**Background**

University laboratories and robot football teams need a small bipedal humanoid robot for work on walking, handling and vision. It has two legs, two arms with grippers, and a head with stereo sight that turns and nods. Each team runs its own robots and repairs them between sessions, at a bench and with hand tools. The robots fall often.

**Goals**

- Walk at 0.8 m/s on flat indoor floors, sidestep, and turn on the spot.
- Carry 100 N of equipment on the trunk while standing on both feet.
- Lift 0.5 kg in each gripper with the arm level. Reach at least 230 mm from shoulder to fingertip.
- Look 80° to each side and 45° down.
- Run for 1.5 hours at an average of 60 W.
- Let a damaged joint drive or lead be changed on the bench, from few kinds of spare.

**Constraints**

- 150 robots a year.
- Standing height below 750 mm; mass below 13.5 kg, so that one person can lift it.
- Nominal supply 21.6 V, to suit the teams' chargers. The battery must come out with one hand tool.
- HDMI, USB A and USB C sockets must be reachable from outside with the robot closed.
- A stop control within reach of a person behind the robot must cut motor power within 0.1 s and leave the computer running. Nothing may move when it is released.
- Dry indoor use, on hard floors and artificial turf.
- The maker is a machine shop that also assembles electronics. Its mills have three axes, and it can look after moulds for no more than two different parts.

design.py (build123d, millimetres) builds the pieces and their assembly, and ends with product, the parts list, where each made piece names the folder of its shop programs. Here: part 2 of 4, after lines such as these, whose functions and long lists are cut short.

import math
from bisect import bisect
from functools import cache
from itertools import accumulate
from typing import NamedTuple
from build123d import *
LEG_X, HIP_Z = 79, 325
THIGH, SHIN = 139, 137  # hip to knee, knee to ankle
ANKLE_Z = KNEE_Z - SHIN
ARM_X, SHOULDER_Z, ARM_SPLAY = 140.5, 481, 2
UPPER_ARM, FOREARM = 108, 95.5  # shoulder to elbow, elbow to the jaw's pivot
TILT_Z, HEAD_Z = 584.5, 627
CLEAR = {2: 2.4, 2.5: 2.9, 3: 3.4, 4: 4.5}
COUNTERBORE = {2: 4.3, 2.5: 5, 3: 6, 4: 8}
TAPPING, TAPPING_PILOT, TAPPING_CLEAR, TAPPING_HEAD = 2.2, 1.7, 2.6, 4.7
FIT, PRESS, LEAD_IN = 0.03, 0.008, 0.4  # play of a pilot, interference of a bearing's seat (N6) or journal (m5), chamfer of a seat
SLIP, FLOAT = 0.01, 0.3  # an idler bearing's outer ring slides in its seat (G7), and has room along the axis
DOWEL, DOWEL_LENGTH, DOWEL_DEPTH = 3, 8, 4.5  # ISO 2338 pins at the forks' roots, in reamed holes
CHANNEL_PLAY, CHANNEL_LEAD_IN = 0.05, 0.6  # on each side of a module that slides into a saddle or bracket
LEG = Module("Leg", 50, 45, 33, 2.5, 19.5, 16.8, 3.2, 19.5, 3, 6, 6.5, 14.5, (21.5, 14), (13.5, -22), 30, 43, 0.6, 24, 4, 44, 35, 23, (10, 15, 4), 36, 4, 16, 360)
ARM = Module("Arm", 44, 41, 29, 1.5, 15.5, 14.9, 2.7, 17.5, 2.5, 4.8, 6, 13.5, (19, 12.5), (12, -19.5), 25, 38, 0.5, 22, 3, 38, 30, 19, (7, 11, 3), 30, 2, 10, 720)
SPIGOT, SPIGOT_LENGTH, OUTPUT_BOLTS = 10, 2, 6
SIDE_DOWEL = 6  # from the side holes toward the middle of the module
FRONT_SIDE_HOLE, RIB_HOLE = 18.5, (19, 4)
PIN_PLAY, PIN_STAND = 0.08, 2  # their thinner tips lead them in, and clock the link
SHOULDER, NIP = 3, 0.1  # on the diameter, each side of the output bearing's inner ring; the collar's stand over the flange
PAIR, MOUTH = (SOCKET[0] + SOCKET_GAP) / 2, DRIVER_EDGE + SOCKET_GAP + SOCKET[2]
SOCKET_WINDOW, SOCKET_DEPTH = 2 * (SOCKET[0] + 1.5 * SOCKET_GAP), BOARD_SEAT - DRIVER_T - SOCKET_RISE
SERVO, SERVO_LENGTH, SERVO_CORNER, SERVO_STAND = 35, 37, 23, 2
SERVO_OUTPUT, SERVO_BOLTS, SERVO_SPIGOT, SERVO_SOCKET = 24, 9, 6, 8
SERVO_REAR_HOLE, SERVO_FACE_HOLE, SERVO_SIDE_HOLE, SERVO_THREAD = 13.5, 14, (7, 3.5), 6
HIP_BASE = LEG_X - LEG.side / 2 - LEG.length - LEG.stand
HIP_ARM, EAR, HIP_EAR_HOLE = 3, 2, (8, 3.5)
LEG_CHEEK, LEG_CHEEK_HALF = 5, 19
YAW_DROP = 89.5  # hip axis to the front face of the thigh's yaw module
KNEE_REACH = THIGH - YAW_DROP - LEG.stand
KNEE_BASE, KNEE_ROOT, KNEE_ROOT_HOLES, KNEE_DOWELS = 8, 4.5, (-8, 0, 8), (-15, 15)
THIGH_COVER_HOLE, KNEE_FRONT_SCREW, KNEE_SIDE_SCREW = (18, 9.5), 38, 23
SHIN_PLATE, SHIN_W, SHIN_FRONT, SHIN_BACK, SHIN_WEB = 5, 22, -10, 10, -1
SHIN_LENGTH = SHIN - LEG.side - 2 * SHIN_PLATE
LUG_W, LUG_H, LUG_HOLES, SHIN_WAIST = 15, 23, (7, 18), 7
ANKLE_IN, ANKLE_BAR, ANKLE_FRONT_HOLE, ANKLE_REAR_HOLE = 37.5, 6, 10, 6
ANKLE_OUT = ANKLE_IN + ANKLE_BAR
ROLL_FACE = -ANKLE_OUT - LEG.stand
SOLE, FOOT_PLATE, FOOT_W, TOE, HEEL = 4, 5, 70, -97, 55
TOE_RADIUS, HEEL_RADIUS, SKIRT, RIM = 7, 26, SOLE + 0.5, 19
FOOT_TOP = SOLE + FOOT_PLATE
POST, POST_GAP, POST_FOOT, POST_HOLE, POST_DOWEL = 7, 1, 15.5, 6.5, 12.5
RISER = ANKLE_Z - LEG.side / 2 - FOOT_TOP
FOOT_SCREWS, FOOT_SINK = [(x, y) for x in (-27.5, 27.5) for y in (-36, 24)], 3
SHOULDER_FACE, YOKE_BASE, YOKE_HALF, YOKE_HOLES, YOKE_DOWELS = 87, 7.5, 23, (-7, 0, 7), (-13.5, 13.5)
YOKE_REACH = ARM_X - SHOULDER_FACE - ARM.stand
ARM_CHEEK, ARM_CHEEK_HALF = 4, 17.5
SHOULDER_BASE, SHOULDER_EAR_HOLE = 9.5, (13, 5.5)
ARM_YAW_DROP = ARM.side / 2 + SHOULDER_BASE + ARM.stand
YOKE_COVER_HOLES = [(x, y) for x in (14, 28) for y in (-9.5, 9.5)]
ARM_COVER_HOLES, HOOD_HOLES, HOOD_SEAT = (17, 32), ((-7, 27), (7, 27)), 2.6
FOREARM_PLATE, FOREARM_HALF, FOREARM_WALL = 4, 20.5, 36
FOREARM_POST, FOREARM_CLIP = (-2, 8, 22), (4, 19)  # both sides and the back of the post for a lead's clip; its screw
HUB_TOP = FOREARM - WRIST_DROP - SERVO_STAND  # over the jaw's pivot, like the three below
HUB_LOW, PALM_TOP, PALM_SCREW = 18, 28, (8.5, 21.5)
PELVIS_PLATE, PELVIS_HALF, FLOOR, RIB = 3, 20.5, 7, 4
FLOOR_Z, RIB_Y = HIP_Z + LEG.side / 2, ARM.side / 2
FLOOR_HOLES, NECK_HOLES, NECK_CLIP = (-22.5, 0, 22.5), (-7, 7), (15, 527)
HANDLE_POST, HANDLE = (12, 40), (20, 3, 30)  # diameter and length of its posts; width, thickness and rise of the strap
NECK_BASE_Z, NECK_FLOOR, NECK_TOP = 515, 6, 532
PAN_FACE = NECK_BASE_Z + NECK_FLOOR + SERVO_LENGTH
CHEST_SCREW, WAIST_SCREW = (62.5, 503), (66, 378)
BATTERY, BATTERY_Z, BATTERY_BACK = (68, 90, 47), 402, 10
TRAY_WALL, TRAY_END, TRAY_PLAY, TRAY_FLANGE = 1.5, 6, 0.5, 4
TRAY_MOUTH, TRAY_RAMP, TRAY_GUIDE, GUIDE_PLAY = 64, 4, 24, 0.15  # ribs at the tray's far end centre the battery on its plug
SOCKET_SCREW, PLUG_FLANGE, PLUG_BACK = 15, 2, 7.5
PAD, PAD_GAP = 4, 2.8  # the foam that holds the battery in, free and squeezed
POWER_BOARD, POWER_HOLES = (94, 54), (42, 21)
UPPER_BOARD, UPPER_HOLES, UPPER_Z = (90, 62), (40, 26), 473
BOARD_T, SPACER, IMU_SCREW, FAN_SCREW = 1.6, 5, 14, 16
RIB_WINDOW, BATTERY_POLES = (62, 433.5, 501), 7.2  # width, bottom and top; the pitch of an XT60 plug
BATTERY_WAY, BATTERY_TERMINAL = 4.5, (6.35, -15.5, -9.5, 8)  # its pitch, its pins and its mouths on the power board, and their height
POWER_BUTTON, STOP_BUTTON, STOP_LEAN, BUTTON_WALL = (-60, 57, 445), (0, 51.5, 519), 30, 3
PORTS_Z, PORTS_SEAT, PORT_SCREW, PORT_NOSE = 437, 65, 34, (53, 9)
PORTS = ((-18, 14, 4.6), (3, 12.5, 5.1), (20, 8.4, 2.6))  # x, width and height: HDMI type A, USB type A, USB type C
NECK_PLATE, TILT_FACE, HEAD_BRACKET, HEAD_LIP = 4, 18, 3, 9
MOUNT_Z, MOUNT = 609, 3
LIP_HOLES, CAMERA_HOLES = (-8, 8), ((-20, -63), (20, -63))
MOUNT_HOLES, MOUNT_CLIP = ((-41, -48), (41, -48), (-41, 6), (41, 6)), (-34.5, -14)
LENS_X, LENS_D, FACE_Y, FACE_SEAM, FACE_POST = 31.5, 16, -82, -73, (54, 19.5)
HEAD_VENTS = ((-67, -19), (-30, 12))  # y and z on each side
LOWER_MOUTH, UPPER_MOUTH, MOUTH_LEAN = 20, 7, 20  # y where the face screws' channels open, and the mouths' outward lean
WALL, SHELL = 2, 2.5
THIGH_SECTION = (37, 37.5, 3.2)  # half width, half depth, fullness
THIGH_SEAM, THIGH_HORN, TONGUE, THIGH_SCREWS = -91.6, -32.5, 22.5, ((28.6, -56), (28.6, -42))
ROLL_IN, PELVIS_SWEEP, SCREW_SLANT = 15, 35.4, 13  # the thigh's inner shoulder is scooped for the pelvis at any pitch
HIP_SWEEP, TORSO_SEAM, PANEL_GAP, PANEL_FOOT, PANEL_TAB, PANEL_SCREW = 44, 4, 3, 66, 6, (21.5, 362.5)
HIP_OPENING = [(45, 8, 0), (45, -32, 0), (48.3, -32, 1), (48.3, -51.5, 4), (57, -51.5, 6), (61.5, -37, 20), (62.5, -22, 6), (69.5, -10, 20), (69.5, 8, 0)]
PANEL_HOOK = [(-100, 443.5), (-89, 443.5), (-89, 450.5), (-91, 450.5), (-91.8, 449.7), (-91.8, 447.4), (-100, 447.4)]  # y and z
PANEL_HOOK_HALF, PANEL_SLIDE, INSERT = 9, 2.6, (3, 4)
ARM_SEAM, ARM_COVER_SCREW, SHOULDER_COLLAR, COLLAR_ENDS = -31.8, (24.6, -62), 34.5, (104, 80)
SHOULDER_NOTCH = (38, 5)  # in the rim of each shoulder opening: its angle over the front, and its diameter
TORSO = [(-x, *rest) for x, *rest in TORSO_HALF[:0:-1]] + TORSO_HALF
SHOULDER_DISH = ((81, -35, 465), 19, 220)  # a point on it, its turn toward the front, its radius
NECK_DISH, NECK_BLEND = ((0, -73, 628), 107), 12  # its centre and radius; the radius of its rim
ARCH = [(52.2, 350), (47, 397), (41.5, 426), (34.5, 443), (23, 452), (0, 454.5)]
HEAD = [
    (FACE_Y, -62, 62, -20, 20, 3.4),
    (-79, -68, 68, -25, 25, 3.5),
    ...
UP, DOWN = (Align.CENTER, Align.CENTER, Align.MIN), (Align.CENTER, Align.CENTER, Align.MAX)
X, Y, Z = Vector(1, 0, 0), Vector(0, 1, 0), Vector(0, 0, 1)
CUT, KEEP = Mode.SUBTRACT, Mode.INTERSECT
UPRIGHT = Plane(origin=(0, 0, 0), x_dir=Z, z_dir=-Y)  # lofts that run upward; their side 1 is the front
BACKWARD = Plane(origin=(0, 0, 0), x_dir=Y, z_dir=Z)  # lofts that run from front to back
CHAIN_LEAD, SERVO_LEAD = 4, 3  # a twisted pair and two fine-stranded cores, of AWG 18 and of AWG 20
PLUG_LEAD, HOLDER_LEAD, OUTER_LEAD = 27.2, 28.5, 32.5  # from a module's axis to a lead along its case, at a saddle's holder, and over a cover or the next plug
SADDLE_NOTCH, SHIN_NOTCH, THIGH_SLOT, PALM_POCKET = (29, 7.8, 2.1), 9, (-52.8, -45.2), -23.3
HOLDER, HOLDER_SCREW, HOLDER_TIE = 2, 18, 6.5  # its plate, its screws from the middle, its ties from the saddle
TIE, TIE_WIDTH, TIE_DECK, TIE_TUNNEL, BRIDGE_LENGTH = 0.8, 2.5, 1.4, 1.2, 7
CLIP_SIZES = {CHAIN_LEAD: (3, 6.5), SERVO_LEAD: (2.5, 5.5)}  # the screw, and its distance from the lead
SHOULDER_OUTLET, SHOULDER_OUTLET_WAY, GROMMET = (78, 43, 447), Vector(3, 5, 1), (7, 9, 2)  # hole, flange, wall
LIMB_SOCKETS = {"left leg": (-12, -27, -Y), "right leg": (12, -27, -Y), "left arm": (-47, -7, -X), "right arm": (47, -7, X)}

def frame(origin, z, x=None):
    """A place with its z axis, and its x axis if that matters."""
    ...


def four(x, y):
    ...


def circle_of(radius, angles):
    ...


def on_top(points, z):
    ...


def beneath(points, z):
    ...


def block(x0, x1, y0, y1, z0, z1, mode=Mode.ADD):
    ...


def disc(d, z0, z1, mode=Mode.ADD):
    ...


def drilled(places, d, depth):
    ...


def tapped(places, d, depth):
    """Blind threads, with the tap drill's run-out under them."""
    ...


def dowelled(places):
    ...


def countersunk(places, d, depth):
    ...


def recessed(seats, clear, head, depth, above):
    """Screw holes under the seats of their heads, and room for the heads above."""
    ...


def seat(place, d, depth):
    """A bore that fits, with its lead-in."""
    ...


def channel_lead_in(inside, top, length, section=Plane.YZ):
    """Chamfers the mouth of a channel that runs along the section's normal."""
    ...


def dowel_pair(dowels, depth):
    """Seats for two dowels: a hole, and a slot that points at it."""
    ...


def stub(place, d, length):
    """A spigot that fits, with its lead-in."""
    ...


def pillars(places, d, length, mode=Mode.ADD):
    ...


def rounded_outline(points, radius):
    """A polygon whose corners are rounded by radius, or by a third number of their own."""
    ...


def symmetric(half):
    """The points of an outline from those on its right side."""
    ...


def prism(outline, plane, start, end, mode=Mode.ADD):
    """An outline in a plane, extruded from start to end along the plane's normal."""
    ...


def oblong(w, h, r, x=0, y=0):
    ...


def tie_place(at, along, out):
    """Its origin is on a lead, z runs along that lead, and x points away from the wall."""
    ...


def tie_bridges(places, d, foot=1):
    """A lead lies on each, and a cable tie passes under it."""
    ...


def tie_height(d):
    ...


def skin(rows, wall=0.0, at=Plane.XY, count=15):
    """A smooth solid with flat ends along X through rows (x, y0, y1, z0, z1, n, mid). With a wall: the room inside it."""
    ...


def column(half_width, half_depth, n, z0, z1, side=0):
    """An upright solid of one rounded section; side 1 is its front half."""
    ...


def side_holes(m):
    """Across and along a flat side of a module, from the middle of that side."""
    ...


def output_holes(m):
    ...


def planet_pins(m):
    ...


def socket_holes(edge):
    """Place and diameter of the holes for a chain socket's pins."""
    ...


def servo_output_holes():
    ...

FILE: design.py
def make_port_panel():
    """Panel sockets, spaced for their plugs' mouldings; the nose reaches through the wall."""
    with BuildPart() as part:
        prism(oblong(2 * PORT_SCREW + 8, 11, 2), Plane.XY, -13, 0)
        prism(oblong(*PORT_NOSE, 1), Plane.XY, 0, WALL)
        for x, w, h in PORTS:
            block(x - w / 2, x + w / 2, -h / 2, h / 2, WALL - 9, WALL, CUT)
        drilled(on_top([(-PORT_SCREW, 0), (PORT_SCREW, 0)], 0), 2, 6)
    return part.part


def make_grommet():
    """Grips its lead; z = 0 is the wall's outer face."""
    hole, flange, wall = GROMMET
    with BuildPart() as part:
        disc(flange, 0, 1.5)
        disc(hole, 0, -wall)
        disc(flange, -wall, -wall - 1.5)
        disc(CHAIN_LEAD, 1.5, -wall - 1.5, CUT)
    return part.part


def make_battery_pad():
    with BuildPart() as part:
        Box(30, 14, PAD, align=UP)
    return part.part


def handle_holes():
    return [(x, 0) for x, _ in rib_holes()["handle"]]


def make_handle():
    """A strap with a countersunk eyelet at each end; z = 0 lies on its posts, and y points up."""
    (width, thick, rise), end = HANDLE, handle_holes()[1][0]
    half = [(36, rise, 10), (end - 7, 0), (end + 7, 0), (end + 7, thick), (end - 5.5, thick), (37.5, rise + thick, 13)]
    with BuildPart() as part:
        prism(rounded_outline(symmetric(half), 0), Plane.XZ, -width / 2, width / 2)
        countersunk(on_top(handle_holes(), thick), 4, thick)
    return part.part


# ---------------------------------------------------------------- forks and brackets


def output_seat(m, z0, z1, bearing=None):
    """The pilot, pin and bolt holes for a module's output that lies against z0. With bearing: counterbored down to that thickness."""
    seat(frame((0, 0, z0), -Z), SPIGOT, z1 - z0)
    drilled(beneath(planet_pins(m), z0), m.pin, PIN_STAND + 0.4)
    if bearing:
        recessed(on_top(output_holes(m), z0 + bearing), CLEAR[m.screw], COUNTERBORE[m.screw], bearing, z1 - z0)
    else:
        countersunk(on_top(output_holes(m), z1), m.screw, z1 - z0)


def idler_seat(m, z0, z1):
    """The seat of an idler bearing that goes in from z0."""
    _, outside, width = m.idler
    seat(frame((0, 0, z0), -Z), outside + SLIP, width + FLOAT)
    disc(outside - 2, z0, z1, CUT)


def cheek_outline(reach, half):
    """Round about the joint's axis, and square at its root."""
    with BuildSketch() as outline:
        Circle(half)
        Rectangle(reach, 2 * half, align=(Align.MIN, Align.CENTER))
        fillet(outline.vertices().group_by(Axis.X)[-1], 1.5)
    return outline.sketch


def thigh_root_holes():
    return [(YAW_DROP - LEG.length / 2 + along, across) for across, along in side_holes(LEG)]


def thigh_dowel_holes():
    return [(YAW_DROP - LEG.length + LEG.inset + SIDE_DOWEL, s * LEG.across) for s in (-1, 1)]


def thigh_cheek(driven):
    with BuildPart() as part:
        prism(cheek_outline(YAW_DROP - 1, LEG_CHEEK_HALF), Plane.XY, 0, LEG_CHEEK)
        for x in (34, YAW_DROP - LEG.length / 2):
            prism(oblong(18, 18, 6, x), Plane.XY, 0, LEG_CHEEK, CUT)
        drilled(on_top(thigh_root_holes(), LEG_CHEEK), CLEAR[3], LEG_CHEEK)
        dowel_pair(on_top(thigh_dowel_holes(), LEG_CHEEK), LEG_CHEEK)
        drilled(on_top([(THIGH_COVER_HOLE[0], s * THIGH_COVER_HOLE[1]) for s in (-1, 1)], LEG_CHEEK), 2, LEG_CHEEK)
        (output_seat if driven else idler_seat)(LEG, 0, LEG_CHEEK)
    return part.part


def knee_root_holes(across=KNEE_ROOT_HOLES):
    return [(KNEE_REACH - KNEE_ROOT, y) for y in across]


def knee_cheek(driven):
    with BuildPart() as part:
        prism(cheek_outline(KNEE_REACH, LEG_CHEEK_HALF), Plane.XY, 0, LEG_CHEEK)
        countersunk(on_top(knee_root_holes(), LEG_CHEEK), 3, LEG_CHEEK)
        dowel_pair(on_top(knee_root_holes(KNEE_DOWELS), LEG_CHEEK), LEG_CHEEK)
        drilled([Pos(KNEE_SIDE_SCREW, 0, LEG_CHEEK)], 2, LEG_CHEEK)
        tapped([frame((KNEE_FRONT_SCREW, s * LEG_CHEEK_HALF, LEG_CHEEK / 2), Y * s) for s in (-1, 1)], 2, 4.8)
        (output_seat if driven else idler_seat)(LEG, 0, LEG_CHEEK)
    return part.part


def yoke_root_holes(across=YOKE_HOLES):
    return [(YOKE_REACH - YOKE_BASE / 2, y) for y in across]


def shoulder_cheek(driven):
    boss = ARM.length / 2 + ARM.stand - YOKE_HALF
    with BuildPart() as part:
        prism(cheek_outline(YOKE_REACH, ARM_CHEEK_HALF), Plane.XY, 0, ARM_CHEEK)
        disc(ARM.journal + SHOULDER, boss, 0)
        countersunk(on_top(yoke_root_holes(), ARM_CHEEK), 2.5, ARM_CHEEK)
        dowel_pair(on_top(yoke_root_holes(YOKE_DOWELS), ARM_CHEEK), ARM_CHEEK)
        drilled(on_top(YOKE_COVER_HOLES, ARM_CHEEK), 2, ARM_CHEEK)
        (output_seat if driven else idler_seat)(ARM, boss, ARM_CHEEK)
    return part.part


def elbow_root_holes():
    return [(UPPER_ARM - ARM_YAW_DROP - ARM.length / 2 + along, across) for across, along in side_holes(ARM)]


def elbow_dowel_holes():
    return [(UPPER_ARM - ARM_YAW_DROP - ARM.length + ARM.inset + SIDE_DOWEL, s * ARM.across) for s in (-1, 1)]


def elbow_cheek(driven):
    with BuildPart() as part:
        prism(cheek_outline(UPPER_ARM - ARM_YAW_DROP - 1.5, ARM_CHEEK_HALF), Plane.XY, 0, ARM_CHEEK)
        prism(oblong(18, 16, 6, UPPER_ARM - ARM_YAW_DROP - ARM.length / 2), Plane.XY, 0, ARM_CHEEK, CUT)
        drilled(on_top(elbow_root_holes(), ARM_CHEEK), CLEAR[2.5], ARM_CHEEK)
        dowel_pair(on_top(elbow_dowel_holes(), ARM_CHEEK), ARM_CHEEK)
        drilled(on_top([(x, 0) for x in ARM_COVER_HOLES], ARM_CHEEK), 2, ARM_CHEEK)
        (output_seat if driven else idler_seat)(ARM, 0, ARM_CHEEK)
    return part.part


def ankle_root_holes():
    middle = ANKLE_IN + ANKLE_BAR / 2
    return [(x, s * y) for x, y in ((-middle, ANKLE_FRONT_HOLE), (middle, ANKLE_REAR_HOLE)) for s in (-1, 1)]


def ankle_dowel_holes():
    return [(s * (ANKLE_IN + ANKLE_BAR / 2), 0) for s in (-1, 1)]


def ankle_cheek(driven):
    """x points backward and y up; on the idler cheek y points down."""
    end = ANKLE_OUT + 1
    outline = [(-end, -17), (-16, -21, 8), (12, -21, 8), (22, -11, 6), (end, -11), (end, 14), (30, 14, 4), (24, 22, 4), (-30, 22, 4), (-36, 17, 4), (-end, 17)]
    with BuildPart() as part:
        prism(rounded_outline([(x, y if driven else -y, *r) for x, y, *r in outline], 2), Plane.XY, 0, LEG_CHEEK)
        countersunk(on_top(ankle_root_holes(), LEG_CHEEK), 3, LEG_CHEEK)
        drilled(on_top(ankle_dowel_holes(), LEG_CHEEK), DOWEL, LEG_CHEEK)
        (output_seat if driven else idler_seat)(LEG, 0, LEG_CHEEK)
    return part.part


def make_thigh_drive_cheek():
    return thigh_cheek(True)


def make_thigh_idler_cheek():
    return thigh_cheek(False)


def make_knee_drive_cheek():
    return knee_cheek(True)


def make_knee_idler_cheek():
    return knee_cheek(False)


def make_shoulder_drive_cheek():
    return shoulder_cheek(True)


def make_shoulder_idler_cheek():
    return shoulder_cheek(False)


def make_elbow_drive_cheek():
    return elbow_cheek(True)


def make_elbow_idler_cheek():
    return elbow_cheek(False)


def make_ankle_drive_cheek():
    return ankle_cheek(True)


def make_ankle_idler_cheek():
    return ankle_cheek(False)


def edge_places(half, offsets, z):
    return [frame((s * half, y, z), X * s) for s in (-1, 1) for y in offsets]


def knee_dowels():
    return edge_places(LEG.side / 2, KNEE_DOWELS, KNEE_ROOT)


def yoke_dowels():
    return edge_places(YOKE_HALF, YOKE_DOWELS, YOKE_BASE / 2)


def ankle_dowels():
    return edge_places(LEG.side / 2, [0], ANKLE_BAR / 2)


def make_knee_base():
    with BuildPart() as part:
        prism(oblong(LEG.side, 2 * LEG_CHEEK_HALF, 1.5), Plane.XY, 0, KNEE_BASE)
        for s in (-1, 1):  # the knee's lead passes here when the leg is folded
            prism(oblong(34, 8, 3.1, y=s * LEG_CHEEK_HALF), Plane.XY, 0, KNEE_BASE, CUT)
        output_seat(LEG, 0, KNEE_BASE, bearing=4.5)
        tapped(edge_places(LEG.side / 2, KNEE_ROOT_HOLES, KNEE_ROOT), 3, 6)
        dowelled(knee_dowels())
    return part.part


def make_yoke_base():
    with BuildPart() as part:
        prism(oblong(2 * YOKE_HALF, 2 * ARM_CHEEK_HALF, 1.5), Plane.XY, 0, YOKE_BASE)
        output_seat(ARM, 0, YOKE_BASE)
        tapped(edge_places(YOKE_HALF, YOKE_HOLES, YOKE_BASE / 2), 2.5, 4.8)
        dowelled(yoke_dowels())
    return part.part


def make_ankle_front_bar():
    with BuildPart() as part:
        prism(oblong(LEG.side, 32, 1.5), Plane.XY, 0, ANKLE_BAR)
        output_seat(LEG, 0, ANKLE_BAR)
        tapped(edge_places(LEG.side / 2, (-ANKLE_FRONT_HOLE, ANKLE_FRONT_HOLE), ANKLE_BAR / 2), 3, 6)
        dowelled(ankle_dowels())
    return part.part


def make_ankle_rear_bar():
    with BuildPart() as part:
        prism(oblong(LEG.side, 21, 1.5), Plane.XY, 0, ANKLE_BAR)
        for s in (-1, 1):  # room for the ankle's lead when the toe points down
            prism(oblong(38, 12, 5.1, y=s * 13), Plane.XY, 0, ANKLE_BAR, CUT)
        disc(LEG.idler[0] + 1.6, ANKLE_BAR, ANKLE_BAR + POST_GAP)
        stub(Pos(0, 0, ANKLE_BAR + POST_GAP), LEG.idler[0] + PRESS, LEG.idler[2])
        tapped(edge_places(LEG.side / 2, (-ANKLE_REAR_HOLE, ANKLE_REAR_HOLE), ANKLE_BAR / 2), 3, 6)
        dowelled(ankle_dowels())
    return part.part


def saddle_places(m, base, arm):
    """The screws through the two arms of a saddle into the module that it carries."""
    return [frame((x, y, base + m.side / 2 - m.across), Y * y) for x, y in four(m.length / 2 - m.inset, m.side / 2 + arm)]


def holder_place(m, base):
    """The lead holder on a saddle's rear edge: its origin is on the carried module's axis, and its x points to the saddle's base."""
    return frame((m.length / 2, 0, base + m.side / 2), X, -Z)


def holder_holes():
    return [(HOLDER_LEAD - 0.5, s * HOLDER_SCREW) for s in (-1, 1)]


def saddle(m, base, arm, height, ear_hole):
    """A channel on one module's output that carries the next module crosswise; both its plugs lie in the notch behind, and their leads leave by it."""
    inside, (width, depth, corner) = m.side / 2 + CHANNEL_PLAY, SADDLE_NOTCH
    with BuildPart() as part:
        block(-m.length / 2, m.length / 2, -m.side / 2 - arm, m.side / 2 + arm, 0, height)
        block(-m.length, m.length, -inside, inside, base, height, CUT)
        channel_lead_in(inside, height, m.length)
        with Locations(Rot(0, 0, 90)):
            output_seat(m, 0, base, bearing=4 if m is ARM else None)
        countersunk(saddle_places(m, base, arm), m.screw, arm)
        prism(oblong(2 * depth, width, corner, m.length / 2), Plane.XY, 0, base, CUT)
        tapped([frame((-m.length / 2, s * ear_hole[0], ear_hole[1]), -X) for s in (-1, 1)], 2.5, 4.8)
        tapped([holder_place(m, base) * hole for hole in on_top(holder_holes(), 0)], 2.5, 4.8)
    return part.part


def holder_ties():
    return [tie_place((HOLDER_LEAD, s * PAIR, HOLDER_TIE), Z, Y * s) for s in (-1, 1)]


def make_lead_holder():
    """Bridges a saddle's notch; both leads lie in its slots and are tied to its post."""
    core = PAIR - tie_height(CHAIN_LEAD)
    with BuildPart() as part:
        prism(oblong(11.4, 2 * HOLDER_SCREW + 8, 2, HOLDER_LEAD - 2.7), Plane.XY, 0, HOLDER)
        for s in (-1, 1):
            prism(oblong(12, CHAIN_LEAD + 0.6, 2.2, HOLDER_LEAD + 3, s * PAIR), Plane.XY, 0, HOLDER, CUT)
        block(HOLDER_LEAD - 2, HOLDER_LEAD + 2, -PAIR + CHAIN_LEAD / 2 + 0.3, PAIR - CHAIN_LEAD / 2 - 0.3, HOLDER, HOLDER_TIE - BRIDGE_LENGTH / 2)
        tie_bridges(holder_ties(), CHAIN_LEAD, core)
        countersunk(on_top(holder_holes(), HOLDER), 2.5, HOLDER)
    return part.part


def make_hip_saddle():
    return saddle(LEG, HIP_BASE, HIP_ARM, HIP_BASE + 15.5, HIP_EAR_HOLE)


def hood_places():
    return [frame((x, s * (ARM.side / 2 + ARM_CHEEK), z), Y * s) for x, z in HOOD_HOLES for s in (-1, 1)]


def make_shoulder_saddle():
    with BuildPart() as part:
        add(saddle(ARM, SHOULDER_BASE, ARM_CHEEK, SHOULDER_BASE + 21, SHOULDER_EAR_HOLE))
        drilled(hood_places(), 2, ARM_CHEEK)
    return part.part


def ear_holes(m, base, hole):
    return [(s * x, y) for x, y in (hole, (m.face_hole[1], base + m.side / 2 - m.face_hole[0])) for s in (-1, 1)]


def ear(m, base, hole, half, low):
    """Ties the front edge of a saddle to the face of the module in it."""
    holes = ear_holes(m, base, hole)
    high = holes[-1][1] + 4
    with BuildPart() as part:
        prism(oblong(2 * half, high - low, 2, y=(high + low) / 2), Plane.XY, 0, EAR)
        countersunk(on_top(holes, EAR), 2.5, EAR)
    return part.part


def make_hip_ear():
    return ear(LEG, HIP_BASE, HIP_EAR_HOLE, 19, -0.5)


def make_shoulder_ear():
    return ear(ARM, SHOULDER_BASE, SHOULDER_EAR_HOLE, 21, 1)


# ---------------------------------------------------------------- shin and foot


def shin_plate_holes():
    return [(along, across) for across, along in side_holes(LEG)]


def lug_places(y):
    return [frame((0, y, SHIN_PLATE + z), Y) for z in LUG_HOLES]


def make_shin_plate():
    """Lies on a module's flat side; its lug is drawn against the floor of a pocket in the shin."""
    with BuildPart() as part:
        prism(oblong(LEG.side - 1, 40, 2), Plane.XY, 0, SHIN_PLATE)
        prism(oblong(LUG_W - 0.1, SHIN_BACK - SHIN_WEB, 2, y=(SHIN_BACK + SHIN_WEB) / 2), Plane.XY, SHIN_PLATE, SHIN_PLATE + LUG_H)
        for s in (-1, 1):
            prism(oblong(6.4, 8, 3.1, s * SHIN_NOTCH, -20), Plane.XY, 0, SHIN_PLATE, CUT)
        prism(oblong(2 * SHIN_NOTCH + 6.4, 8, 3.1, y=20), Plane.XY, 0, SHIN_PLATE, CUT)  # for the knee's lead
        countersunk(on_top(shin_plate_holes(), SHIN_PLATE), 3, SHIN_PLATE)
        countersunk(lug_places(SHIN_BACK), 3, SHIN_BACK - SHIN_WEB)
    return part.part


def shin_clip():
    return frame((CLIP_SIZES[CHAIN_LEAD][1] / 2 + 0.2, SHIN_WAIST, 0), Y, -X)


def make_shin():
    with BuildPart() as part:
        prism(oblong(SHIN_W, SHIN_BACK - SHIN_FRONT, 4, y=(SHIN_BACK + SHIN_FRONT) / 2), Plane.XY, -SHIN_LENGTH / 2, SHIN_LENGTH / 2)
        block(-LUG_W / 2, LUG_W / 2, SHIN_WAIST, SHIN_BACK, -SHIN_LENGTH, SHIN_LENGTH, CUT)
        for s in (-1, 1):
            prism(oblong(LUG_W, 2 * (LUG_H + 4.5), 4.1, y=s * SHIN_LENGTH / 2), Plane.XZ, -SHIN_BACK, -SHIN_WEB, CUT)
        tapped([shin_clip()], 3, 5)
        prism(oblong(13, SHIN_LENGTH - 4, 5), Plane.XZ, -SHIN_FRONT - 1, -SHIN_FRONT, CUT)
        tapped([frame((0, SHIN_WEB, s * (SHIN_LENGTH / 2 - z)), Y) for s in (-1, 1) for z in LUG_HOLES], 3, 6)
    return part.part


def riser_holes():
    return [(across, ROLL_FACE - LEG.length / 2 + along) for across, along in side_holes(LEG)]


def riser_dowel_holes(face=ROLL_FACE):
    """face: the y of the ankle roll module's front."""
    return [(s * LEG.across, face - LEG.inset - SIDE_DOWEL) for s in (-1, 1)]


def post_holes(across=POST_HOLE):
    return [(s * across, ANKLE_OUT + POST_GAP + POST / 2) for s in (-1, 1)]


def post_places(across):
    """In the heel post's foot."""
    return [frame((s * across, FOOT_TOP - ANKLE_Z, POST / 2), -Y) for s in (-1, 1)]


def foot_outline(inset):
    half = FOOT_W / 2 - inset
    return rounded_outline(symmetric([(half, TOE + inset, TOE_RADIUS - inset), (half, HEEL - inset, HEEL_RADIUS - inset)]), 0)


def make_foot_plate():
    with BuildPart() as part:
        prism(foot_outline(WALL + 0.5), Plane.XY, 0, FOOT_PLATE)
        prism(oblong(18, 24, 5, y=ROLL_FACE - LEG.length / 2), Plane.XY, 0, FOOT_PLATE, CUT)
        prism(oblong(42, 62, 8, y=-3), Plane.XY, FOOT_PLATE - 2, FOOT_PLATE, CUT)
        recessed(beneath(riser_holes() + post_holes(), FOOT_SINK), CLEAR[3], COUNTERBORE[3], FOOT_PLATE, FOOT_SINK)
        for pair in (riser_dowel_holes(), post_holes(POST_DOWEL)):
            dowel_pair(on_top(pair, FOOT_PLATE), FOOT_PLATE)
        recessed(beneath(FOOT_SCREWS, FOOT_SINK), TAPPING_CLEAR, TAPPING_HEAD, FOOT_PLATE, FOOT_SINK)
    return part.part


def make_sole():
    """Runs out under the cover's skirt; open over every screw of the foot plate, so that it stays on when the foot is taken apart."""
    with BuildPart() as part:
        prism(foot_outline(0), Plane.XY, 0, SOLE)
        for x, y in FOOT_SCREWS:
            prism(oblong(16, 6, 2.9, x + math.copysign(5, x), y), Plane.XY, 0, SOLE, CUT)
        for x, y in post_holes():
            prism(oblong(7.4, 16, 3.6, x, y + 4.3), Plane.XY, 0, SOLE, CUT)
        drilled(on_top(riser_holes(), SOLE), 7.4, SOLE)
    return part.part


def make_foot_riser():
    with BuildPart() as part:
        prism(oblong(37, 40, 4), Plane.XY, 0, RISER)
        prism(oblong(22, 30, 5), Plane.XY, 0, RISER, CUT)
        drilled(on_top(side_holes(LEG), RISER), CLEAR[3], RISER)
        drilled(on_top(riser_dowel_holes(LEG.length / 2), RISER), DOWEL, RISER)
    return part.part


def make_heel_post():
    foot = FOOT_TOP - ANKLE_Z
    with BuildPart() as part:
        prism(rounded_outline(symmetric([(POST_FOOT, foot, 1), (POST_FOOT, foot + 8, 6), (11, -12, 6), (11, 11, 10)]), 0), Plane.XY, 0, POST)
        idler_seat(LEG, 0, POST)
        tapped(post_places(POST_HOLE), 3, 7)
        dowelled(post_places(POST_DOWEL))
    return part.part


# ---------------------------------------------------------------- forearm and neck


def servo_seat(z0, z1, bearing=None):
    """The pilot and bolt holes for a small servo's output that lies against z0."""
    seat(frame((0, 0, z0), -Z), SERVO_SPIGOT, z1 - z0)
    if bearing:
        recessed(on_top(servo_output_holes(), z0 + bearing), CLEAR[2.5], COUNTERBORE[2.5], bearing, z1 - z0)
    else:
        countersunk(on_top(servo_output_holes(), z1), 2.5, z1 - z0)


def forearm_holes():
    return [(along, across) for across, along in side_holes(ARM)]


def wrist_places():
    return edge_places(FOREARM_HALF, (-SERVO_SIDE_HOLE[0], SERVO_SIDE_HOLE[0]), FOREARM_PLATE + SERVO_SIDE_HOLE[1])


def forearm_clip():
    x, drop = FOREARM_CLIP
    return frame((x, -FOREARM_POST[2], drop), -Y, (4, 0, 3))


def make_forearm_bracket():
    """A channel round the wrist servo; its walls stand back from the plate's screws."""
    inside = SERVO / 2 + CHANNEL_PLAY
    with BuildPart() as part:
        prism(oblong(ARM.side - 1, SERVO + 1, 1.5), Plane.XY, 0, FOREARM_PLATE)
        for s in (-1, 1):
            wall = [(inside, 9), (FOREARM_HALF - 1.6, 15.5), (FOREARM_HALF - 0.8, 15.5), (FOREARM_HALF, 14)]
            prism(rounded_outline([(s * x, y) for x, y in wall + [(x, -y) for x, y in wall[::-1]]], 0), Plane.XY, FOREARM_PLATE, FOREARM_PLATE + FOREARM_WALL)
        channel_lead_in(inside, FOREARM_PLATE + FOREARM_WALL, SERVO, Plane.XZ)
        left, right, back = FOREARM_POST
        block(left, right, -back, -inside - 0.1, 0, FOREARM_CLIP[1] + 4)
        edge = -(SERVO + 1) / 2
        foot = [(left, -back, 0), (right, -back, 0), (right + 3, edge), (right + 9, edge, 0), (right + 9, 0, 0), (left - 9, 0, 0), (left - 9, edge, 0), (left - 3, edge)]
        prism(rounded_outline(foot, 5.5), Plane.XY, 0, FOREARM_PLATE)
        drilled([forearm_clip()], 2.5, back - inside)
        countersunk(on_top(forearm_holes(), FOREARM_PLATE), 2.5, FOREARM_PLATE)
        countersunk(wrist_places(), 2.5, FOREARM_HALF - SERVO / 2)
    return part.part


def make_wrist_hub():
    with BuildPart() as part:
        prism(oblong(SERVO_LENGTH, SERVO, 1.5), Plane.XY, HUB_TOP - PALM_TOP, HUB_TOP - HUB_LOW)
        disc(SERVO_OUTPUT + 2, 0, HUB_TOP - PALM_TOP)
        servo_seat(0, HUB_TOP - HUB_LOW, bearing=3.5)
        tapped(edge_places(SERVO_LENGTH / 2, (-PALM_SCREW[0], PALM_SCREW[0]), HUB_TOP - PALM_SCREW[1]), 2.5, 5.8)
    return part.part


def make_neck_base():
    height = NECK_TOP - NECK_BASE_Z
    with BuildPart() as part:
        prism(oblong(2 * RIB_Y, 2 * RIB_Y, 2), Plane.XY, 0, height)
        prism(oblong(SERVO + 0.2, SERVO + 0.2, 2.7), Plane.XY, NECK_FLOOR, height, CUT)
        countersunk(beneath(four(SERVO_REAR_HOLE, SERVO_REAR_HOLE), 0), 2.5, NECK_FLOOR)
        tapped(edge_places(RIB_Y, NECK_HOLES, NECK_FLOOR / 2), 3, 7)
        drilled(edge_places(RIB_Y, (-NECK_CLIP[0], NECK_CLIP[0]), NECK_CLIP[1] - NECK_BASE_Z), CLEAR[2.5], 2)  # for the tips of the clips' screws
    return part.part


def tilt_places():
    return [frame((TILT_FACE - SERVO_LENGTH - NECK_PLATE, y, TILT_Z - PAN_FACE - SERVO_STAND + z), -X) for y, z in four(SERVO_REAR_HOLE, SERVO_REAR_HOLE)]


def make_neck_bracket():
    """An angle on the pan output that holds the tilt servo by its rear face."""
    inner, top = TILT_FACE - SERVO_LENGTH, TILT_Z - PAN_FACE - SERVO_STAND + SERVO / 2
    with BuildPart() as part:
        with BuildSketch():
            Circle(SERVO / 2)
            Rectangle(NECK_PLATE - inner, SERVO, align=(Align.MAX, Align.CENTER))
        extrude(amount=NECK_PLATE)
        block(inner - NECK_PLATE, inner, -SERVO / 2, SERVO / 2, NECK_PLATE, top)
        servo_seat(0, NECK_PLATE)
        countersunk(tilt_places(), 2.5, NECK_PLATE)
    return part.part


def lip_places():
    return [frame((TILT_Z - MOUNT_Z + 3, y, HEAD_BRACKET + HEAD_LIP / 2), X) for y in LIP_HOLES]


def make_head_bracket():
    """An angle on the tilt output; x points down."""
    top = TILT_Z - MOUNT_Z
    with BuildPart() as part:
        with BuildSketch():
            Circle(14)
            Rectangle(-top, 28, align=(Align.MAX, Align.CENTER))
        extrude(amount=HEAD_BRACKET)
        block(top, top + 3, -14, 14, HEAD_BRACKET, HEAD_BRACKET + HEAD_LIP)
        servo_seat(0, HEAD_BRACKET)
        drilled(lip_places(), CLEAR[2.5], 3)
    return part.part


def mount_holes():
    return [(TILT_FACE + SERVO_STAND + HEAD_BRACKET + HEAD_LIP / 2, y) for y in LIP_HOLES]


def make_camera_mount():
    with BuildPart() as part:
        prism(oblong(92, 84, 6, y=-28), Plane.XY, 0, MOUNT)
        prism(oblong(47, 48, 3, -1.5, -20), Plane.XY, 0, MOUNT, CUT)
        drilled(on_top([*mount_holes(), *MOUNT_HOLES, MOUNT_CLIP], MOUNT), 2.5, MOUNT)
        drilled(on_top(CAMERA_HOLES, MOUNT), CLEAR[3], MOUNT)
    return part.part


# ---------------------------------------------------------------- pelvis and torso frame


def pelvis_holes():
    return [(s * LEG.length / 2 + along, across) for s in (-1, 1) for across, along in side_holes(LEG)]


def make_pelvis_plate():
    with BuildPart() as part:
        prism(oblong(2 * LEG.length, 2 * PELVIS_HALF, 2), Plane.XY, 0, PELVIS_PLATE)
        countersunk(on_top(pelvis_holes(), PELVIS_PLATE), 3, PELVIS_PLATE)
    return part.part


def make_torso_floor():
    with BuildPart() as part:
        prism(oblong(2 * RIB_Y, 2 * LEG.length, 1.5), Plane.XY, 0, FLOOR)
        countersunk(on_top([(y, x) for x, y in pelvis_holes()], FLOOR), 3, FLOOR)
        drilled(on_top([(0, -IMU_SCREW), (0, IMU_SCREW)], FLOOR), 2, FLOOR)
        tapped(edge_places(RIB_Y, FLOOR_HOLES, FLOOR / 2), 3, 7)
    return part.part


def rib_holes():
    """x and z of the holes in a torso rib, by what they hold."""
    middle = SHOULDER_FACE - ARM.length / 2
    return {
        "floor": [(x, FLOOR_Z + FLOOR / 2) for x in FLOOR_HOLES],
        "neck": [(x, NECK_BASE_Z + NECK_FLOOR / 2) for x in NECK_HOLES],
        "shoulders": [(s * middle + along, SHOULDER_Z + across) for s in (-1, 1) for across, along in side_holes(ARM)],
        "lower": [(x, BATTERY_Z + z) for x, z in four(*POWER_HOLES)],
        "upper": [(x, UPPER_Z + z) for x, z in four(*UPPER_HOLES)],
        "clips": [(s * NECK_CLIP[0], NECK_CLIP[1]) for s in (-1, 1)],
        "chest": [(s * CHEST_SCREW[0], CHEST_SCREW[1]) for s in (-1, 1)],
        "waist": [(s * WAIST_SCREW[0], WAIST_SCREW[1]) for s in (-1, 1)],
        "handle": [(s * middle, SHOULDER_Z) for s in (-1, 1)],
    }


def tray_outline(grow):
    return oblong(BATTERY[0] + 2 * grow, BATTERY[2] + 2 * grow, 5 + grow, y=BATTERY_Z)

def make_torso_rib():
    low, high, tip = SHOULDER_Z - 17.5, SHOULDER_Z + 17.5, SHOULDER_FACE - 1
    half = [(LEG.length, FLOOR_Z - 0.5, 1), (LEG.length, 371), *((WAIST_SCREW[0] + 3.5, WAIST_SCREW[1] + s * 3.5, 3) for s in (-1, 1)), (50, 384), (50, 440), (70, low), (tip, low, 1), (tip, high, 1), (74, high), (67, 509), (30, 509), (RIB_Y, 518), (RIB_Y, NECK_TOP, 2)]
    holes, (width, bottom, top) = rib_holes(), RIB_WINDOW
    with BuildPart() as part:
        prism(rounded_outline(symmetric([(x, max(z, FLOOR_Z + 0.1), *r) for x, z, *r in half]), 4), Plane.XY, 0, RIB)
        prism(tray_outline(TRAY_PLAY + TRAY_WALL + 0.4), Plane.XY, 0, RIB, CUT)
        prism(oblong(width, top - bottom, 10, y=(top + bottom) / 2), Plane.XY, 0, RIB, CUT)
        countersunk(on_top(holes["floor"] + holes["neck"], RIB), 3, RIB)
        countersunk(on_top(holes["shoulders"], RIB), 2.5, RIB)
        drilled(on_top(holes["lower"] + holes["upper"] + holes["clips"] + holes["chest"] + holes["waist"], RIB), 2.5, RIB)
        countersunk(beneath(holes["handle"], 0), 4, RIB)
    return part.part


def make_handle_post():
    """Stands on the back rib and reaches out through the back shell."""
    d, length = HANDLE_POST
    with BuildPart() as part:
        disc(d, 0, length)
        tapped(on_top([(0, 0)], length) + beneath([(0, 0)], 0), 4, 8)
    return part.part


def make_battery_tray():
    """z points forward, and the flange lies on the front rib."""
    front, back, (width, _, height) = RIB_Y + RIB, -BATTERY_BACK, BATTERY
    with BuildPart() as part:
        prism(tray_outline(TRAY_PLAY + TRAY_WALL), Plane.XY, back - TRAY_END, TRAY_MOUTH)
        prism(oblong(2 * POWER_HOLES[0] + 9, 2 * POWER_HOLES[1] + 14, 4, y=BATTERY_Z), Plane.XY, front, front + TRAY_FLANGE)
        prism(tray_outline(TRAY_PLAY), Plane.XY, back, TRAY_MOUTH, CUT)
        loft([Plane.XY.offset(TRAY_MOUTH - z) * tray_outline(TRAY_PLAY + grow) for z, grow in ((TRAY_RAMP, 0), (0, 0.8))], mode=CUT)
        for half, offsets, turns in ((width / 2, (-12, 12), (0, 180)), (height / 2, (-20, 20), (90, 270))):
            guide = [(half + GUIDE_PLAY, back), (half + GUIDE_PLAY, back + TRAY_GUIDE), (half + TRAY_PLAY + 0.2, back + TRAY_GUIDE + TRAY_RAMP), (half + TRAY_PLAY + 0.2, back)]
            for turn in turns:
                for offset in offsets:
                    prism(rounded_outline(guide, 0), Plane(Pos(0, BATTERY_Z) * Rot(0, 0, turn) * Rot(90, 0, 0)), offset - 1.5, offset + 1.5)
        block(-8.3, 8.3, BATTERY_Z - 4.3, BATTERY_Z + 4.3, back - TRAY_END, back, CUT)
        drilled(beneath([(s * SOCKET_SCREW, BATTERY_Z) for s in (-1, 1)], back - TRAY_END), TAPPING_PILOT, TRAY_END - 0.9)
        drilled(on_top(rib_holes()["lower"], front + TRAY_FLANGE), CLEAR[2.5], TRAY_FLANGE)
    return part.part


def board(size, holes):
    with BuildPart() as part:
        prism(oblong(*size, 3), Plane.XY, 0, BOARD_T)
        drilled(on_top(four(*holes), BOARD_T), 2.7, BOARD_T)
    return part.part


def battery_ways():
    """The battery's two wires pass through the power board, to the screw terminal on its far side."""
    return [(s * BATTERY_POLES / 2, 0) for s in SIDES]


def make_power_board():
    with BuildPart() as part:
        add(board(POWER_BOARD, POWER_HOLES))
        drilled(on_top(battery_ways(), BOARD_T), BATTERY_WAY, BOARD_T)
        for at, d in [hole for edge in LIMB_SOCKETS.values() for hole in socket_holes(edge)]:
            drilled(on_top([at], BOARD_T), d, BOARD_T)
    return part.part


def make_bus_board():
    return board(UPPER_BOARD, UPPER_HOLES)


# ---------------------------------------------------------------- covers


def mirrored(solid):
    with BuildPart() as part:
        add(solid)
        mirror(about=Plane.YZ, mode=Mode.REPLACE)
    return part.part


@cache
def torso_skin(wall=0.0):
    return skin(TORSO, wall, count=31)


def dished(wall):
    """The torso's skin with the shallow dish ahead of each shoulder, and the crescent ahead of the neck."""
    (x, y, z), turn, radius = SHOULDER_DISH
    out, forward = circle_of(radius, [turn])[0]
    with BuildPart() as part:
        add(torso_skin(wall))
        with Locations(*[(s * (x + out), y - forward, z) for s in (-1, 1)]):
            Sphere(radius + wall, rotation=(0, 0, 90), mode=CUT)
        with Locations(NECK_DISH[0]):
            Sphere(NECK_DISH[1] + wall, rotation=(0, -90, 0), mode=CUT)
        fillet(part.faces().filter_by(GeomType.SPHERE).sort_by(Axis.Z)[-1].edges(), NECK_BLEND - wall)
    return part.part


@cache
def torso_shell():
    """Both shells and the chest panel as one, with the openings for neck, shoulders, hips and pelvis."""
    with BuildPart() as part:
        add(dished(0))
        add(dished(SHELL), mode=CUT)
        prism(oblong(66, 72, 16), Plane.XY, 505, 560, CUT)
        block(-LEG.length - 2, LEG.length + 2, -RIB_Y - RIB - 0.4, RIB_Y + RIB + 8, 340, 363, CUT)
        for s in (-1, 1):
            pillars([frame((s * 70, 0, SHOULDER_Z), X * s)], 2 * SHOULDER_COLLAR + 3, 30, CUT)
            pillars([frame((s * 70, -y, SHOULDER_Z + z), X * s) for y, z in circle_of(SHOULDER_COLLAR + 3, [SHOULDER_NOTCH[0]])], SHOULDER_NOTCH[1], 30, CUT)
            pillars([frame((s * (LEG.length + 1), 0, HIP_Z), X * s)], 2 * HIP_SWEEP + 1, 50, CUT)
            w, d, n = THIGH_SECTION  # raised level, forward or back
            add(Pos(s * LEG_X, 0, HIP_Z) * Rot(90, 0, 0) * column(w + 1.5, d + 1.5, n, -110, 110), mode=CUT)
    return part.part


def arch_outline(grow):
    """The chest panel's opening, wider or narrower by grow."""
    points = [(x + grow * min(x / 30, 1), z + grow * max(1 - x / 45, 0) ** 0.5) for x, z in ARCH]
    with BuildSketch() as outline:
        with BuildLine():
            arch = Spline(*symmetric(points))
            Line(arch @ 1, arch @ 0)
        make_face()
    return outline.sketch


def shell_posts(seats, reach):
    """Hollow posts from a torso shell to the rib, with the screws' heads at their bottom."""
    with BuildPart() as posts:
        pillars([place * Pos(0, 0, -4) for place in seats], 9, reach)
        add(torso_skin(SHELL / 2), mode=KEEP)
    return posts.part


def shell_seats(side):
    return [frame((x, side * (RIB_Y + RIB + 4), z), Y * side) for name in ("chest", "waist") for x, z in rib_holes()[name]]


def panel_seats():
    return [frame((s * PANEL_SCREW[0], -PANEL_FOOT - 3, PANEL_SCREW[1]), -Y) for s in (-1, 1)]


def insert_places():
    return [place * Pos(0, 0, -3) for place in panel_seats()]


@cache
def panel_rebate():
    """The ledge behind the gap round the chest panel."""
    with BuildPart() as ledge:
        prism(arch_outline(4), Plane.XZ, PANEL_FOOT - 4, 110)
        prism(arch_outline(-PANEL_GAP - 3), Plane.XZ, 45, 110, CUT)
        add(torso_skin(SHELL / 2), mode=KEEP)
        add(torso_skin(2 * SHELL + 0.5), mode=CUT)
    return ledge.part


@cache
def panel_room():
    with BuildPart() as room:
        prism(arch_outline(0), Plane.XZ, PANEL_FOOT - 0.4, 110)
        add(torso_skin(SHELL + 0.4), mode=CUT)
    return room.part


def make_front_shell():
    seats = shell_seats(-1)
    with BuildPart() as part:
        add(torso_shell())
        block(-100, 100, TORSO_SEAM, 100, 340, 560, CUT)
        for s in (-1, 1):
            prism(rounded_outline([(s * x, y, r) for x, y, r in HIP_OPENING], 0), Plane.XY, 340, WAIST_SCREW[1] - 5, CUT)
        add(panel_rebate())
        add(panel_room(), mode=CUT)
        add(shell_posts(seats, 70))
        for s in (-1, 1):
            block(s * PANEL_SCREW[0] - 4, s * PANEL_SCREW[0] + 4, -PANEL_FOOT, 12 - PANEL_FOOT, PANEL_SCREW[1] - 3.3, PANEL_SCREW[1] + 4)
        recessed(seats, CLEAR[2.5], 5.2, 4, 70)
        drilled(insert_places(), INSERT[0], INSERT[1] + 1.5)
    return part.part


def make_chest_panel():
    """Hooks behind the shell's ledge at the top, and is screwed into two inserts at the bottom."""
    with BuildPart() as part:
        prism(arch_outline(-PANEL_GAP), Plane.XZ, PANEL_FOOT, 110)
        block(-PANEL_TAB, PANEL_TAB, -110, -PANEL_FOOT, ARCH[-1][1] - 2 * PANEL_GAP, ARCH[-1][1] - 0.6)
        add(torso_skin(), mode=KEEP)
        add(torso_skin(SHELL), mode=CUT)
        with BuildPart(mode=Mode.PRIVATE) as inside:
            pillars(insert_places(), 7.6, 20)
            block(-16, 16, BATTERY_BACK - BATTERY[1] - PAD_GAP, -100, BATTERY_Z - 12, BATTERY_Z + 4)
            prism(rounded_outline(PANEL_HOOK, 0), Plane.YZ, -PANEL_HOOK_HALF, PANEL_HOOK_HALF)
            block(-14, 14, BATTERY_BACK - BATTERY[1] - 5, -100, BATTERY_Z - 10, BATTERY_Z + 5, CUT)
            add(torso_skin(SHELL / 2), mode=KEEP)
        add(inside.part)
        recessed(panel_seats(), CLEAR[2], COUNTERBORE[2], 3, 20)
    return part.part


def button_places():
    """The power button in its well, and the stop on the nape, where a palm finds it and a fall doesn't."""
    return frame(POWER_BUTTON, Y), frame(STOP_BUTTON, Z.rotate(Axis.X, -STOP_LEAN))


def port_seats():
    return [frame((s * PORT_SCREW, PORTS_SEAT, PORTS_Z), Y) for s in (-1, 1)]


def outlet_places():
    """On the outer face of the wall round each arm's lead."""
    return [place for s in (-1, 1) for place in on_side([frame(SHOULDER_OUTLET, SHOULDER_OUTLET_WAY)], s)]


def make_back_shell():
    seats, (hole, flange, wall), (power, stop) = shell_seats(1), GROMMET, button_places()
    with BuildPart() as part:
        add(torso_shell())
        block(-100, 100, -110, TORSO_SEAM, 340, 560, CUT)
        add(shell_posts(seats, 50))
        with BuildPart(mode=Mode.PRIVATE) as pads:
            pillars([power * Pos(0, 0, -BUTTON_WALL)], 21, 20)
            pillars([stop * Pos(0, 0, -BUTTON_WALL)], 25, 20)
            pillars([place * Pos(0, 0, -wall) for place in outlet_places()], flange + 5, 10)
            prism(oblong(2 * PORT_SCREW + 12, 18, 4, y=PORTS_Z), Plane.XZ, -80, WALL - PORTS_SEAT)
            add(torso_skin(SHELL / 2), mode=KEEP)
        add(pads.part)
        recessed(seats, CLEAR[2.5], 5.2, 4, 50)
        recessed([power], 12.4, 17, BUTTON_WALL, 20)
        recessed([stop], 16.4, 20, BUTTON_WALL, 20)
        drilled([stop * Pos(0, 0, -BUTTON_WALL)], 23, 6)
        prism(oblong(2 * PORT_SCREW + 8, 14, 2, y=PORTS_Z), Plane.XZ, -80, -PORTS_SEAT, CUT)
        prism(oblong(PORT_NOSE[0] + 0.6, PORT_NOSE[1] + 0.6, 1.3, y=PORTS_Z), Plane.XZ, -80, -55, CUT)
        drilled(port_seats(), CLEAR[2], WALL)
        prism(oblong(44, 20, 4, y=RIB_Y + RIB + 5), Plane.XY, 340, 363, CUT)
        for s in (-1, 1):  # for the hips' leads, when a leg swings back
            pillars([frame((s * (LEG.length - 1), 0, HIP_Z), X * s)], 2 * HIP_SWEEP + 16, 22, CUT)
            pillars([frame((s * (LEG.length - 1), 16, HIP_Z + 12), X * s)], 72, 40, CUT)
        recessed(outlet_places(), hole, flange + 1, wall, 8)
        drilled([place * Pos(0, 0, -wall) for place in outlet_places()], flange + 1, 8)
        x, y, z = SHOULDER_OUTLET
        with BuildSketch(mode=Mode.PRIVATE) as slit:  # to the shoulder's opening: the lead lifts out with its plug on
            with BuildLine():
                Line((y, z), (0, SHOULDER_Z))
            trace(line_width=CHAIN_LEAD + 0.4)
        prism(slit.sketch, Plane.YZ, x - 1, 100, CUT)
        prism(slit.sketch, Plane.YZ, -100, 1 - x, CUT)
        drilled([BACK_RIB * place for place in on_top(rib_holes()["handle"], 60)], HANDLE_POST[0] + 1, 45)
        for z in (*range(UPPER_Z - 18, UPPER_Z + 19, 6), *range(BATTERY_Z - 14, BATTERY_Z + 5, 6)):
            prism(oblong(48, 3, 1.4, y=z), Plane.XZ, -80, -52, CUT)
    return part.part


@cache
def head_skin(wall=0.0):
    return skin(HEAD, wall, BACKWARD, 19)


@cache
def head_shell():
    with BuildPart() as part:
        add(head_skin())
        add(head_skin(WALL), mode=CUT)
    return part.part


def face_seats():
    return [frame((x, FACE_SEAM + 14, z), Y) for x, z in four(*FACE_POST)]


def mount_seats():
    return beneath(MOUNT_HOLES, MOUNT_Z - HEAD_Z - 3)


def make_head_shell():
    with BuildPart() as part:
        add(head_shell())
        block(-90, 90, -90, FACE_SEAM + 0.2, -40, 40, CUT)
        with BuildPart(mode=Mode.PRIVATE) as posts:
            pillars([place * Pos(0, 0, -3) for place in face_seats()], 7.4, 100)
            pillars([place * Pos(0, 0, -3) for place in mount_seats()], 9, 20)
            add(head_skin(WALL / 2), mode=KEEP)
        add(posts.part)
        prism(oblong(70, 72, 12, y=-6), Plane.XY, -40, MOUNT_Z - HEAD_Z, CUT)
        recessed(face_seats(), TAPPING_CLEAR, TAPPING_HEAD, 3, 100)
        for x, z in four(*FACE_POST):  # each channel opens square to the skin, so that its lip ends in a land
            mouth, lean = (UPPER_MOUTH, MOUTH_LEAN) if z > 0 else (LOWER_MOUTH, 180 - MOUTH_LEAN)
            with Locations(Pos(x, mouth, z) * Rot(0, lean if x > 0 else -lean, 0)):
                Box(TAPPING_HEAD, 30, 10, align=(Align.CENTER, Align.MIN, Align.MIN), mode=CUT)
        recessed(mount_seats(), CLEAR[2.5], 5.2, 3, 20)
        drilled([frame((s * 80, y, z), X * s) for s in (-1, 1) for y, z in HEAD_VENTS], 3, 18)
    return part.part


def make_face_plate():
    with BuildPart() as part:
        add(head_shell())
        block(-90, 90, FACE_SEAM - 0.2, 50, -40, 40, CUT)
        with BuildPart(mode=Mode.PRIVATE) as posts:
            pillars([frame((x, FACE_SEAM + 11, z), -Y) for x, z in four(*FACE_POST)], 6, 25)
            add(head_skin(WALL / 2), mode=KEEP)
        add(posts.part)
        drilled([place * Pos(0, 0, -3) for place in face_seats()], TAPPING_PILOT, 8)
        drilled([frame((s * LENS_X, FACE_Y, 0), -Y) for s in (-1, 1)], LENS_D, 2 * WALL)
    return part.part


def hip_cover_seats():
    return [frame((LEG.side / 2 + 2, LEG.inset - LEG.length / 2, s * FRONT_SIDE_HOLE), X) for s in (-1, 1)]


def hip_hood(inset):
    outline = [(-31, -4, 0), (34 - inset, -27 + inset, 10 - inset), (34 - inset, 30 - inset, 20 - inset), (-4, 40.5 - inset, 50), (-31, 32.5 - inset, 0)]
    with BuildPart() as hood:
        prism(rounded_outline([(0, -27 + inset, 0), *outline[1:], (-31, 0, 0)], 0), Plane.XZ, inset - 24.5, 24.5 - inset)
        rim = [e for e in hood.edges() if abs(e.center().Y) > 24 - inset and e.center().X > -30 and (e.center().X > 5 or e.center().Z > 0)]
        fillet(rim, 6 - inset)
    return hood.part


@cache
def hip_cover():
    """A hood over the hip roll module and its cables; x points outward."""
    half = LEG.side / 2 + 0.4
    with BuildPart() as part:
        add(hip_hood(0))
        add(hip_hood(WALL), mode=CUT)
        with BuildPart(mode=Mode.PRIVATE) as posts:
            pillars([place * Pos(0, 0, -2) for place in hip_cover_seats()], 9, 12)
            add(hip_hood(WALL / 2), mode=KEEP)
        add(posts.part)
        prism(rounded_outline([(-40, -40), (half - 0.4, -40), (half - 0.4, 22), (21.8, half), (-40, half)], 0), Plane.XZ, -30, LEG.length / 2 + 0.3, CUT)
        block(-40, -17, -30, 0, -40, 19.6, CUT)
        block(-40, half - 2, -30, 0, -40, 0, CUT)
        drilled([frame((0, -30, 0), -Y)], LEG.side - 1, 10)
        drilled([frame((LEG.face_hole[0], -30, LEG.face_hole[1]), -Y)], 7, 10)
        block(-40, -8.8, -22.9, 22.9, 0, LEG.side / 2 + HIP_ARM + 0.4, CUT)
        recessed(hip_cover_seats(), CLEAR[3], COUNTERBORE[3], 2, 12)
    return part.part


def make_left_hip_cover():
    return hip_cover()


def make_right_hip_cover():
    return mirrored(hip_cover())


def thigh_face_seats(side):
    return [frame((s * THIGH_COVER_HOLE[1], side * (LEG.side / 2 + LEG_CHEEK + 4), -THIGH_COVER_HOLE[0]), Y * side) for s in (-1, 1)]


def thigh_screw_axes(side):
    """From the left thigh's seam into its front (-1) or back half, seen as the front; the upper inner screw slants, to pass under the scoop."""
    (x, low), (_, high) = THIGH_SCREWS
    drop = (LEG.side / 2 + 0.4 + WALL) * math.tan(math.radians(SCREW_SLANT))
    return [*(frame((s * x, 0, z), -Y) for s, z in ((-1, low), (1, low), (1, high))), frame((-x, 0, high - drop), (-Y).rotate(Axis.X, side * SCREW_SLANT))]


def thigh_seam_seats():
    return [place * Pos(0, 0, 3) for place in thigh_screw_axes(-1)]


def thigh_ties():
    """On the left thigh's back: of the lead from the hip, and of the lead to the knee, which lies beside the folded shin."""
    y = THIGH_SECTION[1] + tie_height(CHAIN_LEAD) - 0.3
    return [tie_place((18, y - 0.8, -32), (2, 0, -3), Y), tie_place((19, y - 1.2, -84), (1, 0, -8), Y)]


def thigh_outline(inset, top):
    """The thigh seen from the front, up to the height top."""
    return rounded_outline(symmetric([(40, THIGH_SEAM + inset), (40, -62 - inset), (33 - inset, -49 - inset / 2), (32.5 - inset, top)]), 0)


@cache
def thigh_half(side):
    """One half of the left thigh's cover, facing the front, with the tongue over the fork's cheek. Its origin is on the hip roll axis."""
    w, d, n = THIGH_SECTION
    inner, face = LEG.side / 2 + 0.4, LEG.side / 2 + LEG_CHEEK
    with BuildPart() as part:
        add(column(w, d, n, THIGH_SEAM, TONGUE + 1, side=1))
        with BuildPart(mode=Mode.PRIVATE) as shape:
            prism(thigh_outline(0, THIGH_HORN), Plane.XZ, -1, inner + WALL)
            pillars([frame((0, 1, 0), -Y)], 2 * HIP_SWEEP, inner + WALL + 1, CUT)
            prism(thigh_outline(0, -44.5), Plane.XZ, inner, d + 1)
            with Locations(frame((0, -inner, 0), -Y)):
                Cylinder(TONGUE, 7.5, align=UP)
            with Locations(frame((0, -inner - 7.5, 0), -Y)):
                Cone(TONGUE, TONGUE - 9, 5, align=UP)
            block(-TONGUE, TONGUE, -d - 1, -inner, -45, 0)
        add(shape.part, mode=KEEP)
        with BuildPart(mode=Mode.PRIVATE) as room:
            add(column(w - WALL, d - WALL, n, THIGH_SEAM + 1.5, 0))
            with BuildPart(mode=Mode.PRIVATE) as within:
                prism(thigh_outline(WALL, -47), Plane.XZ, -1, d)
                block(-LEG_CHEEK_HALF + 3, LEG_CHEEK_HALF - 3, -d, 0, -48, -1)
            add(within.part, mode=KEEP)
            block(-inner, inner, -inner, 1, -YAW_DROP - 0.4, -44)
            block(-LEG_CHEEK_HALF - 0.4, LEG_CHEEK_HALF + 0.4, -face - 0.3, 1, -YAW_DROP, 0)
            pillars([frame((0, -20, 0), -Y)], 2 * LEG_CHEEK_HALF + 0.8, face - 19.7)
            pillars([place * Pos(0, 0, -4) for place in thigh_face_seats(-1)], 7.5, 10, CUT)
            pillars([place * Pos(0, 0, -2) for place in thigh_screw_axes(side)], 6.4, 40, CUT)
        add(room.part, mode=CUT)
        pillars([Rot(0, -ROLL_IN, 0) * frame((LEG.length + 0.5 - LEG_X, 0, 0), -X)], 2 * PELVIS_SWEEP, 30, CUT)
        disc(LEG.journal + SHOULDER + 2, THIGH_SEAM, -YAW_DROP, CUT)
        block(0, w, -SOCKET_WINDOW / 2, 1, THIGH_SLOT[0] + 0.4, THIGH_SLOT[1] - 0.4, CUT)  # for the yaw module's plugs
        recessed(thigh_face_seats(-1), CLEAR[2], COUNTERBORE[2], 4, 10)
        with Locations(frame((0, 0.9 - d, 0), -Y)):
            Cylinder(10, 2, align=UP, mode=CUT)
    return part.part


@cache
def thigh_front_cover():
    with BuildPart() as part:
        add(thigh_half(-1))
        recessed(thigh_seam_seats(), TAPPING_CLEAR, TAPPING_HEAD, 4, 40)
    return part.part


@cache
def thigh_back_cover():
    """Both leads lie in a slot that is open to the seam, so the cover lifts off them."""
    with BuildPart() as part:
        add(thigh_half(1))
        pillars([place * Pos(0, 0, -1) for place in thigh_screw_axes(1)], TAPPING_PILOT, 9, CUT)
        mirror(about=Plane.XZ, mode=Mode.REPLACE)
        block(LEG.side / 2, 40, -1, 40, *THIGH_SLOT, CUT)
        block(20, 40, LEG.side / 2 + WALL + 2, 40, *THIGH_SLOT, CUT)
        block(TONGUE, 40, LEG.side / 2 + 0.4 + WALL, 40, THIGH_SLOT[0], THIGH_HORN, CUT)
        block(-SHIN_W / 2 - 1, SHIN_W / 2 + 1, 27.3, 40, THIGH_SEAM, THIGH_SEAM + 11, CUT)
        tie_bridges(thigh_ties(), CHAIN_LEAD, 1.5)
    return part.part


def make_left_thigh_front_cover():
    return thigh_front_cover()


def make_right_thigh_front_cover():
    return mirrored(thigh_front_cover())


def make_left_thigh_back_cover():
    return thigh_back_cover()


def make_right_thigh_back_cover():
    return mirrored(thigh_back_cover())


def knee_cover_seats(side):
    middle = LEG.side / 2 + LEG_CHEEK / 2
    return [frame((side * middle, -LEG_CHEEK_HALF - 4, KNEE_FRONT_SCREW), -Y), frame((side * (LEG.side / 2 + LEG_CHEEK + 4), 0, KNEE_SIDE_SCREW), X * side)]


def knee_skin(wall=0.0):
    w, d, n = THIGH_SECTION
    top = THIGH + THIGH_SEAM - 0.8
    rows = [(-22, 3 - w, w - 3, -16, 16, n), (-17, 1 - w, w - 1, -26, 26, n), (-6, -w, w, -34, 34, n), (12, -w, w, -d, d, n), (30, -w, w, -d, d, n), (top, -w, w, -d, d, n)]
    return skin(rows, wall, UPRIGHT)
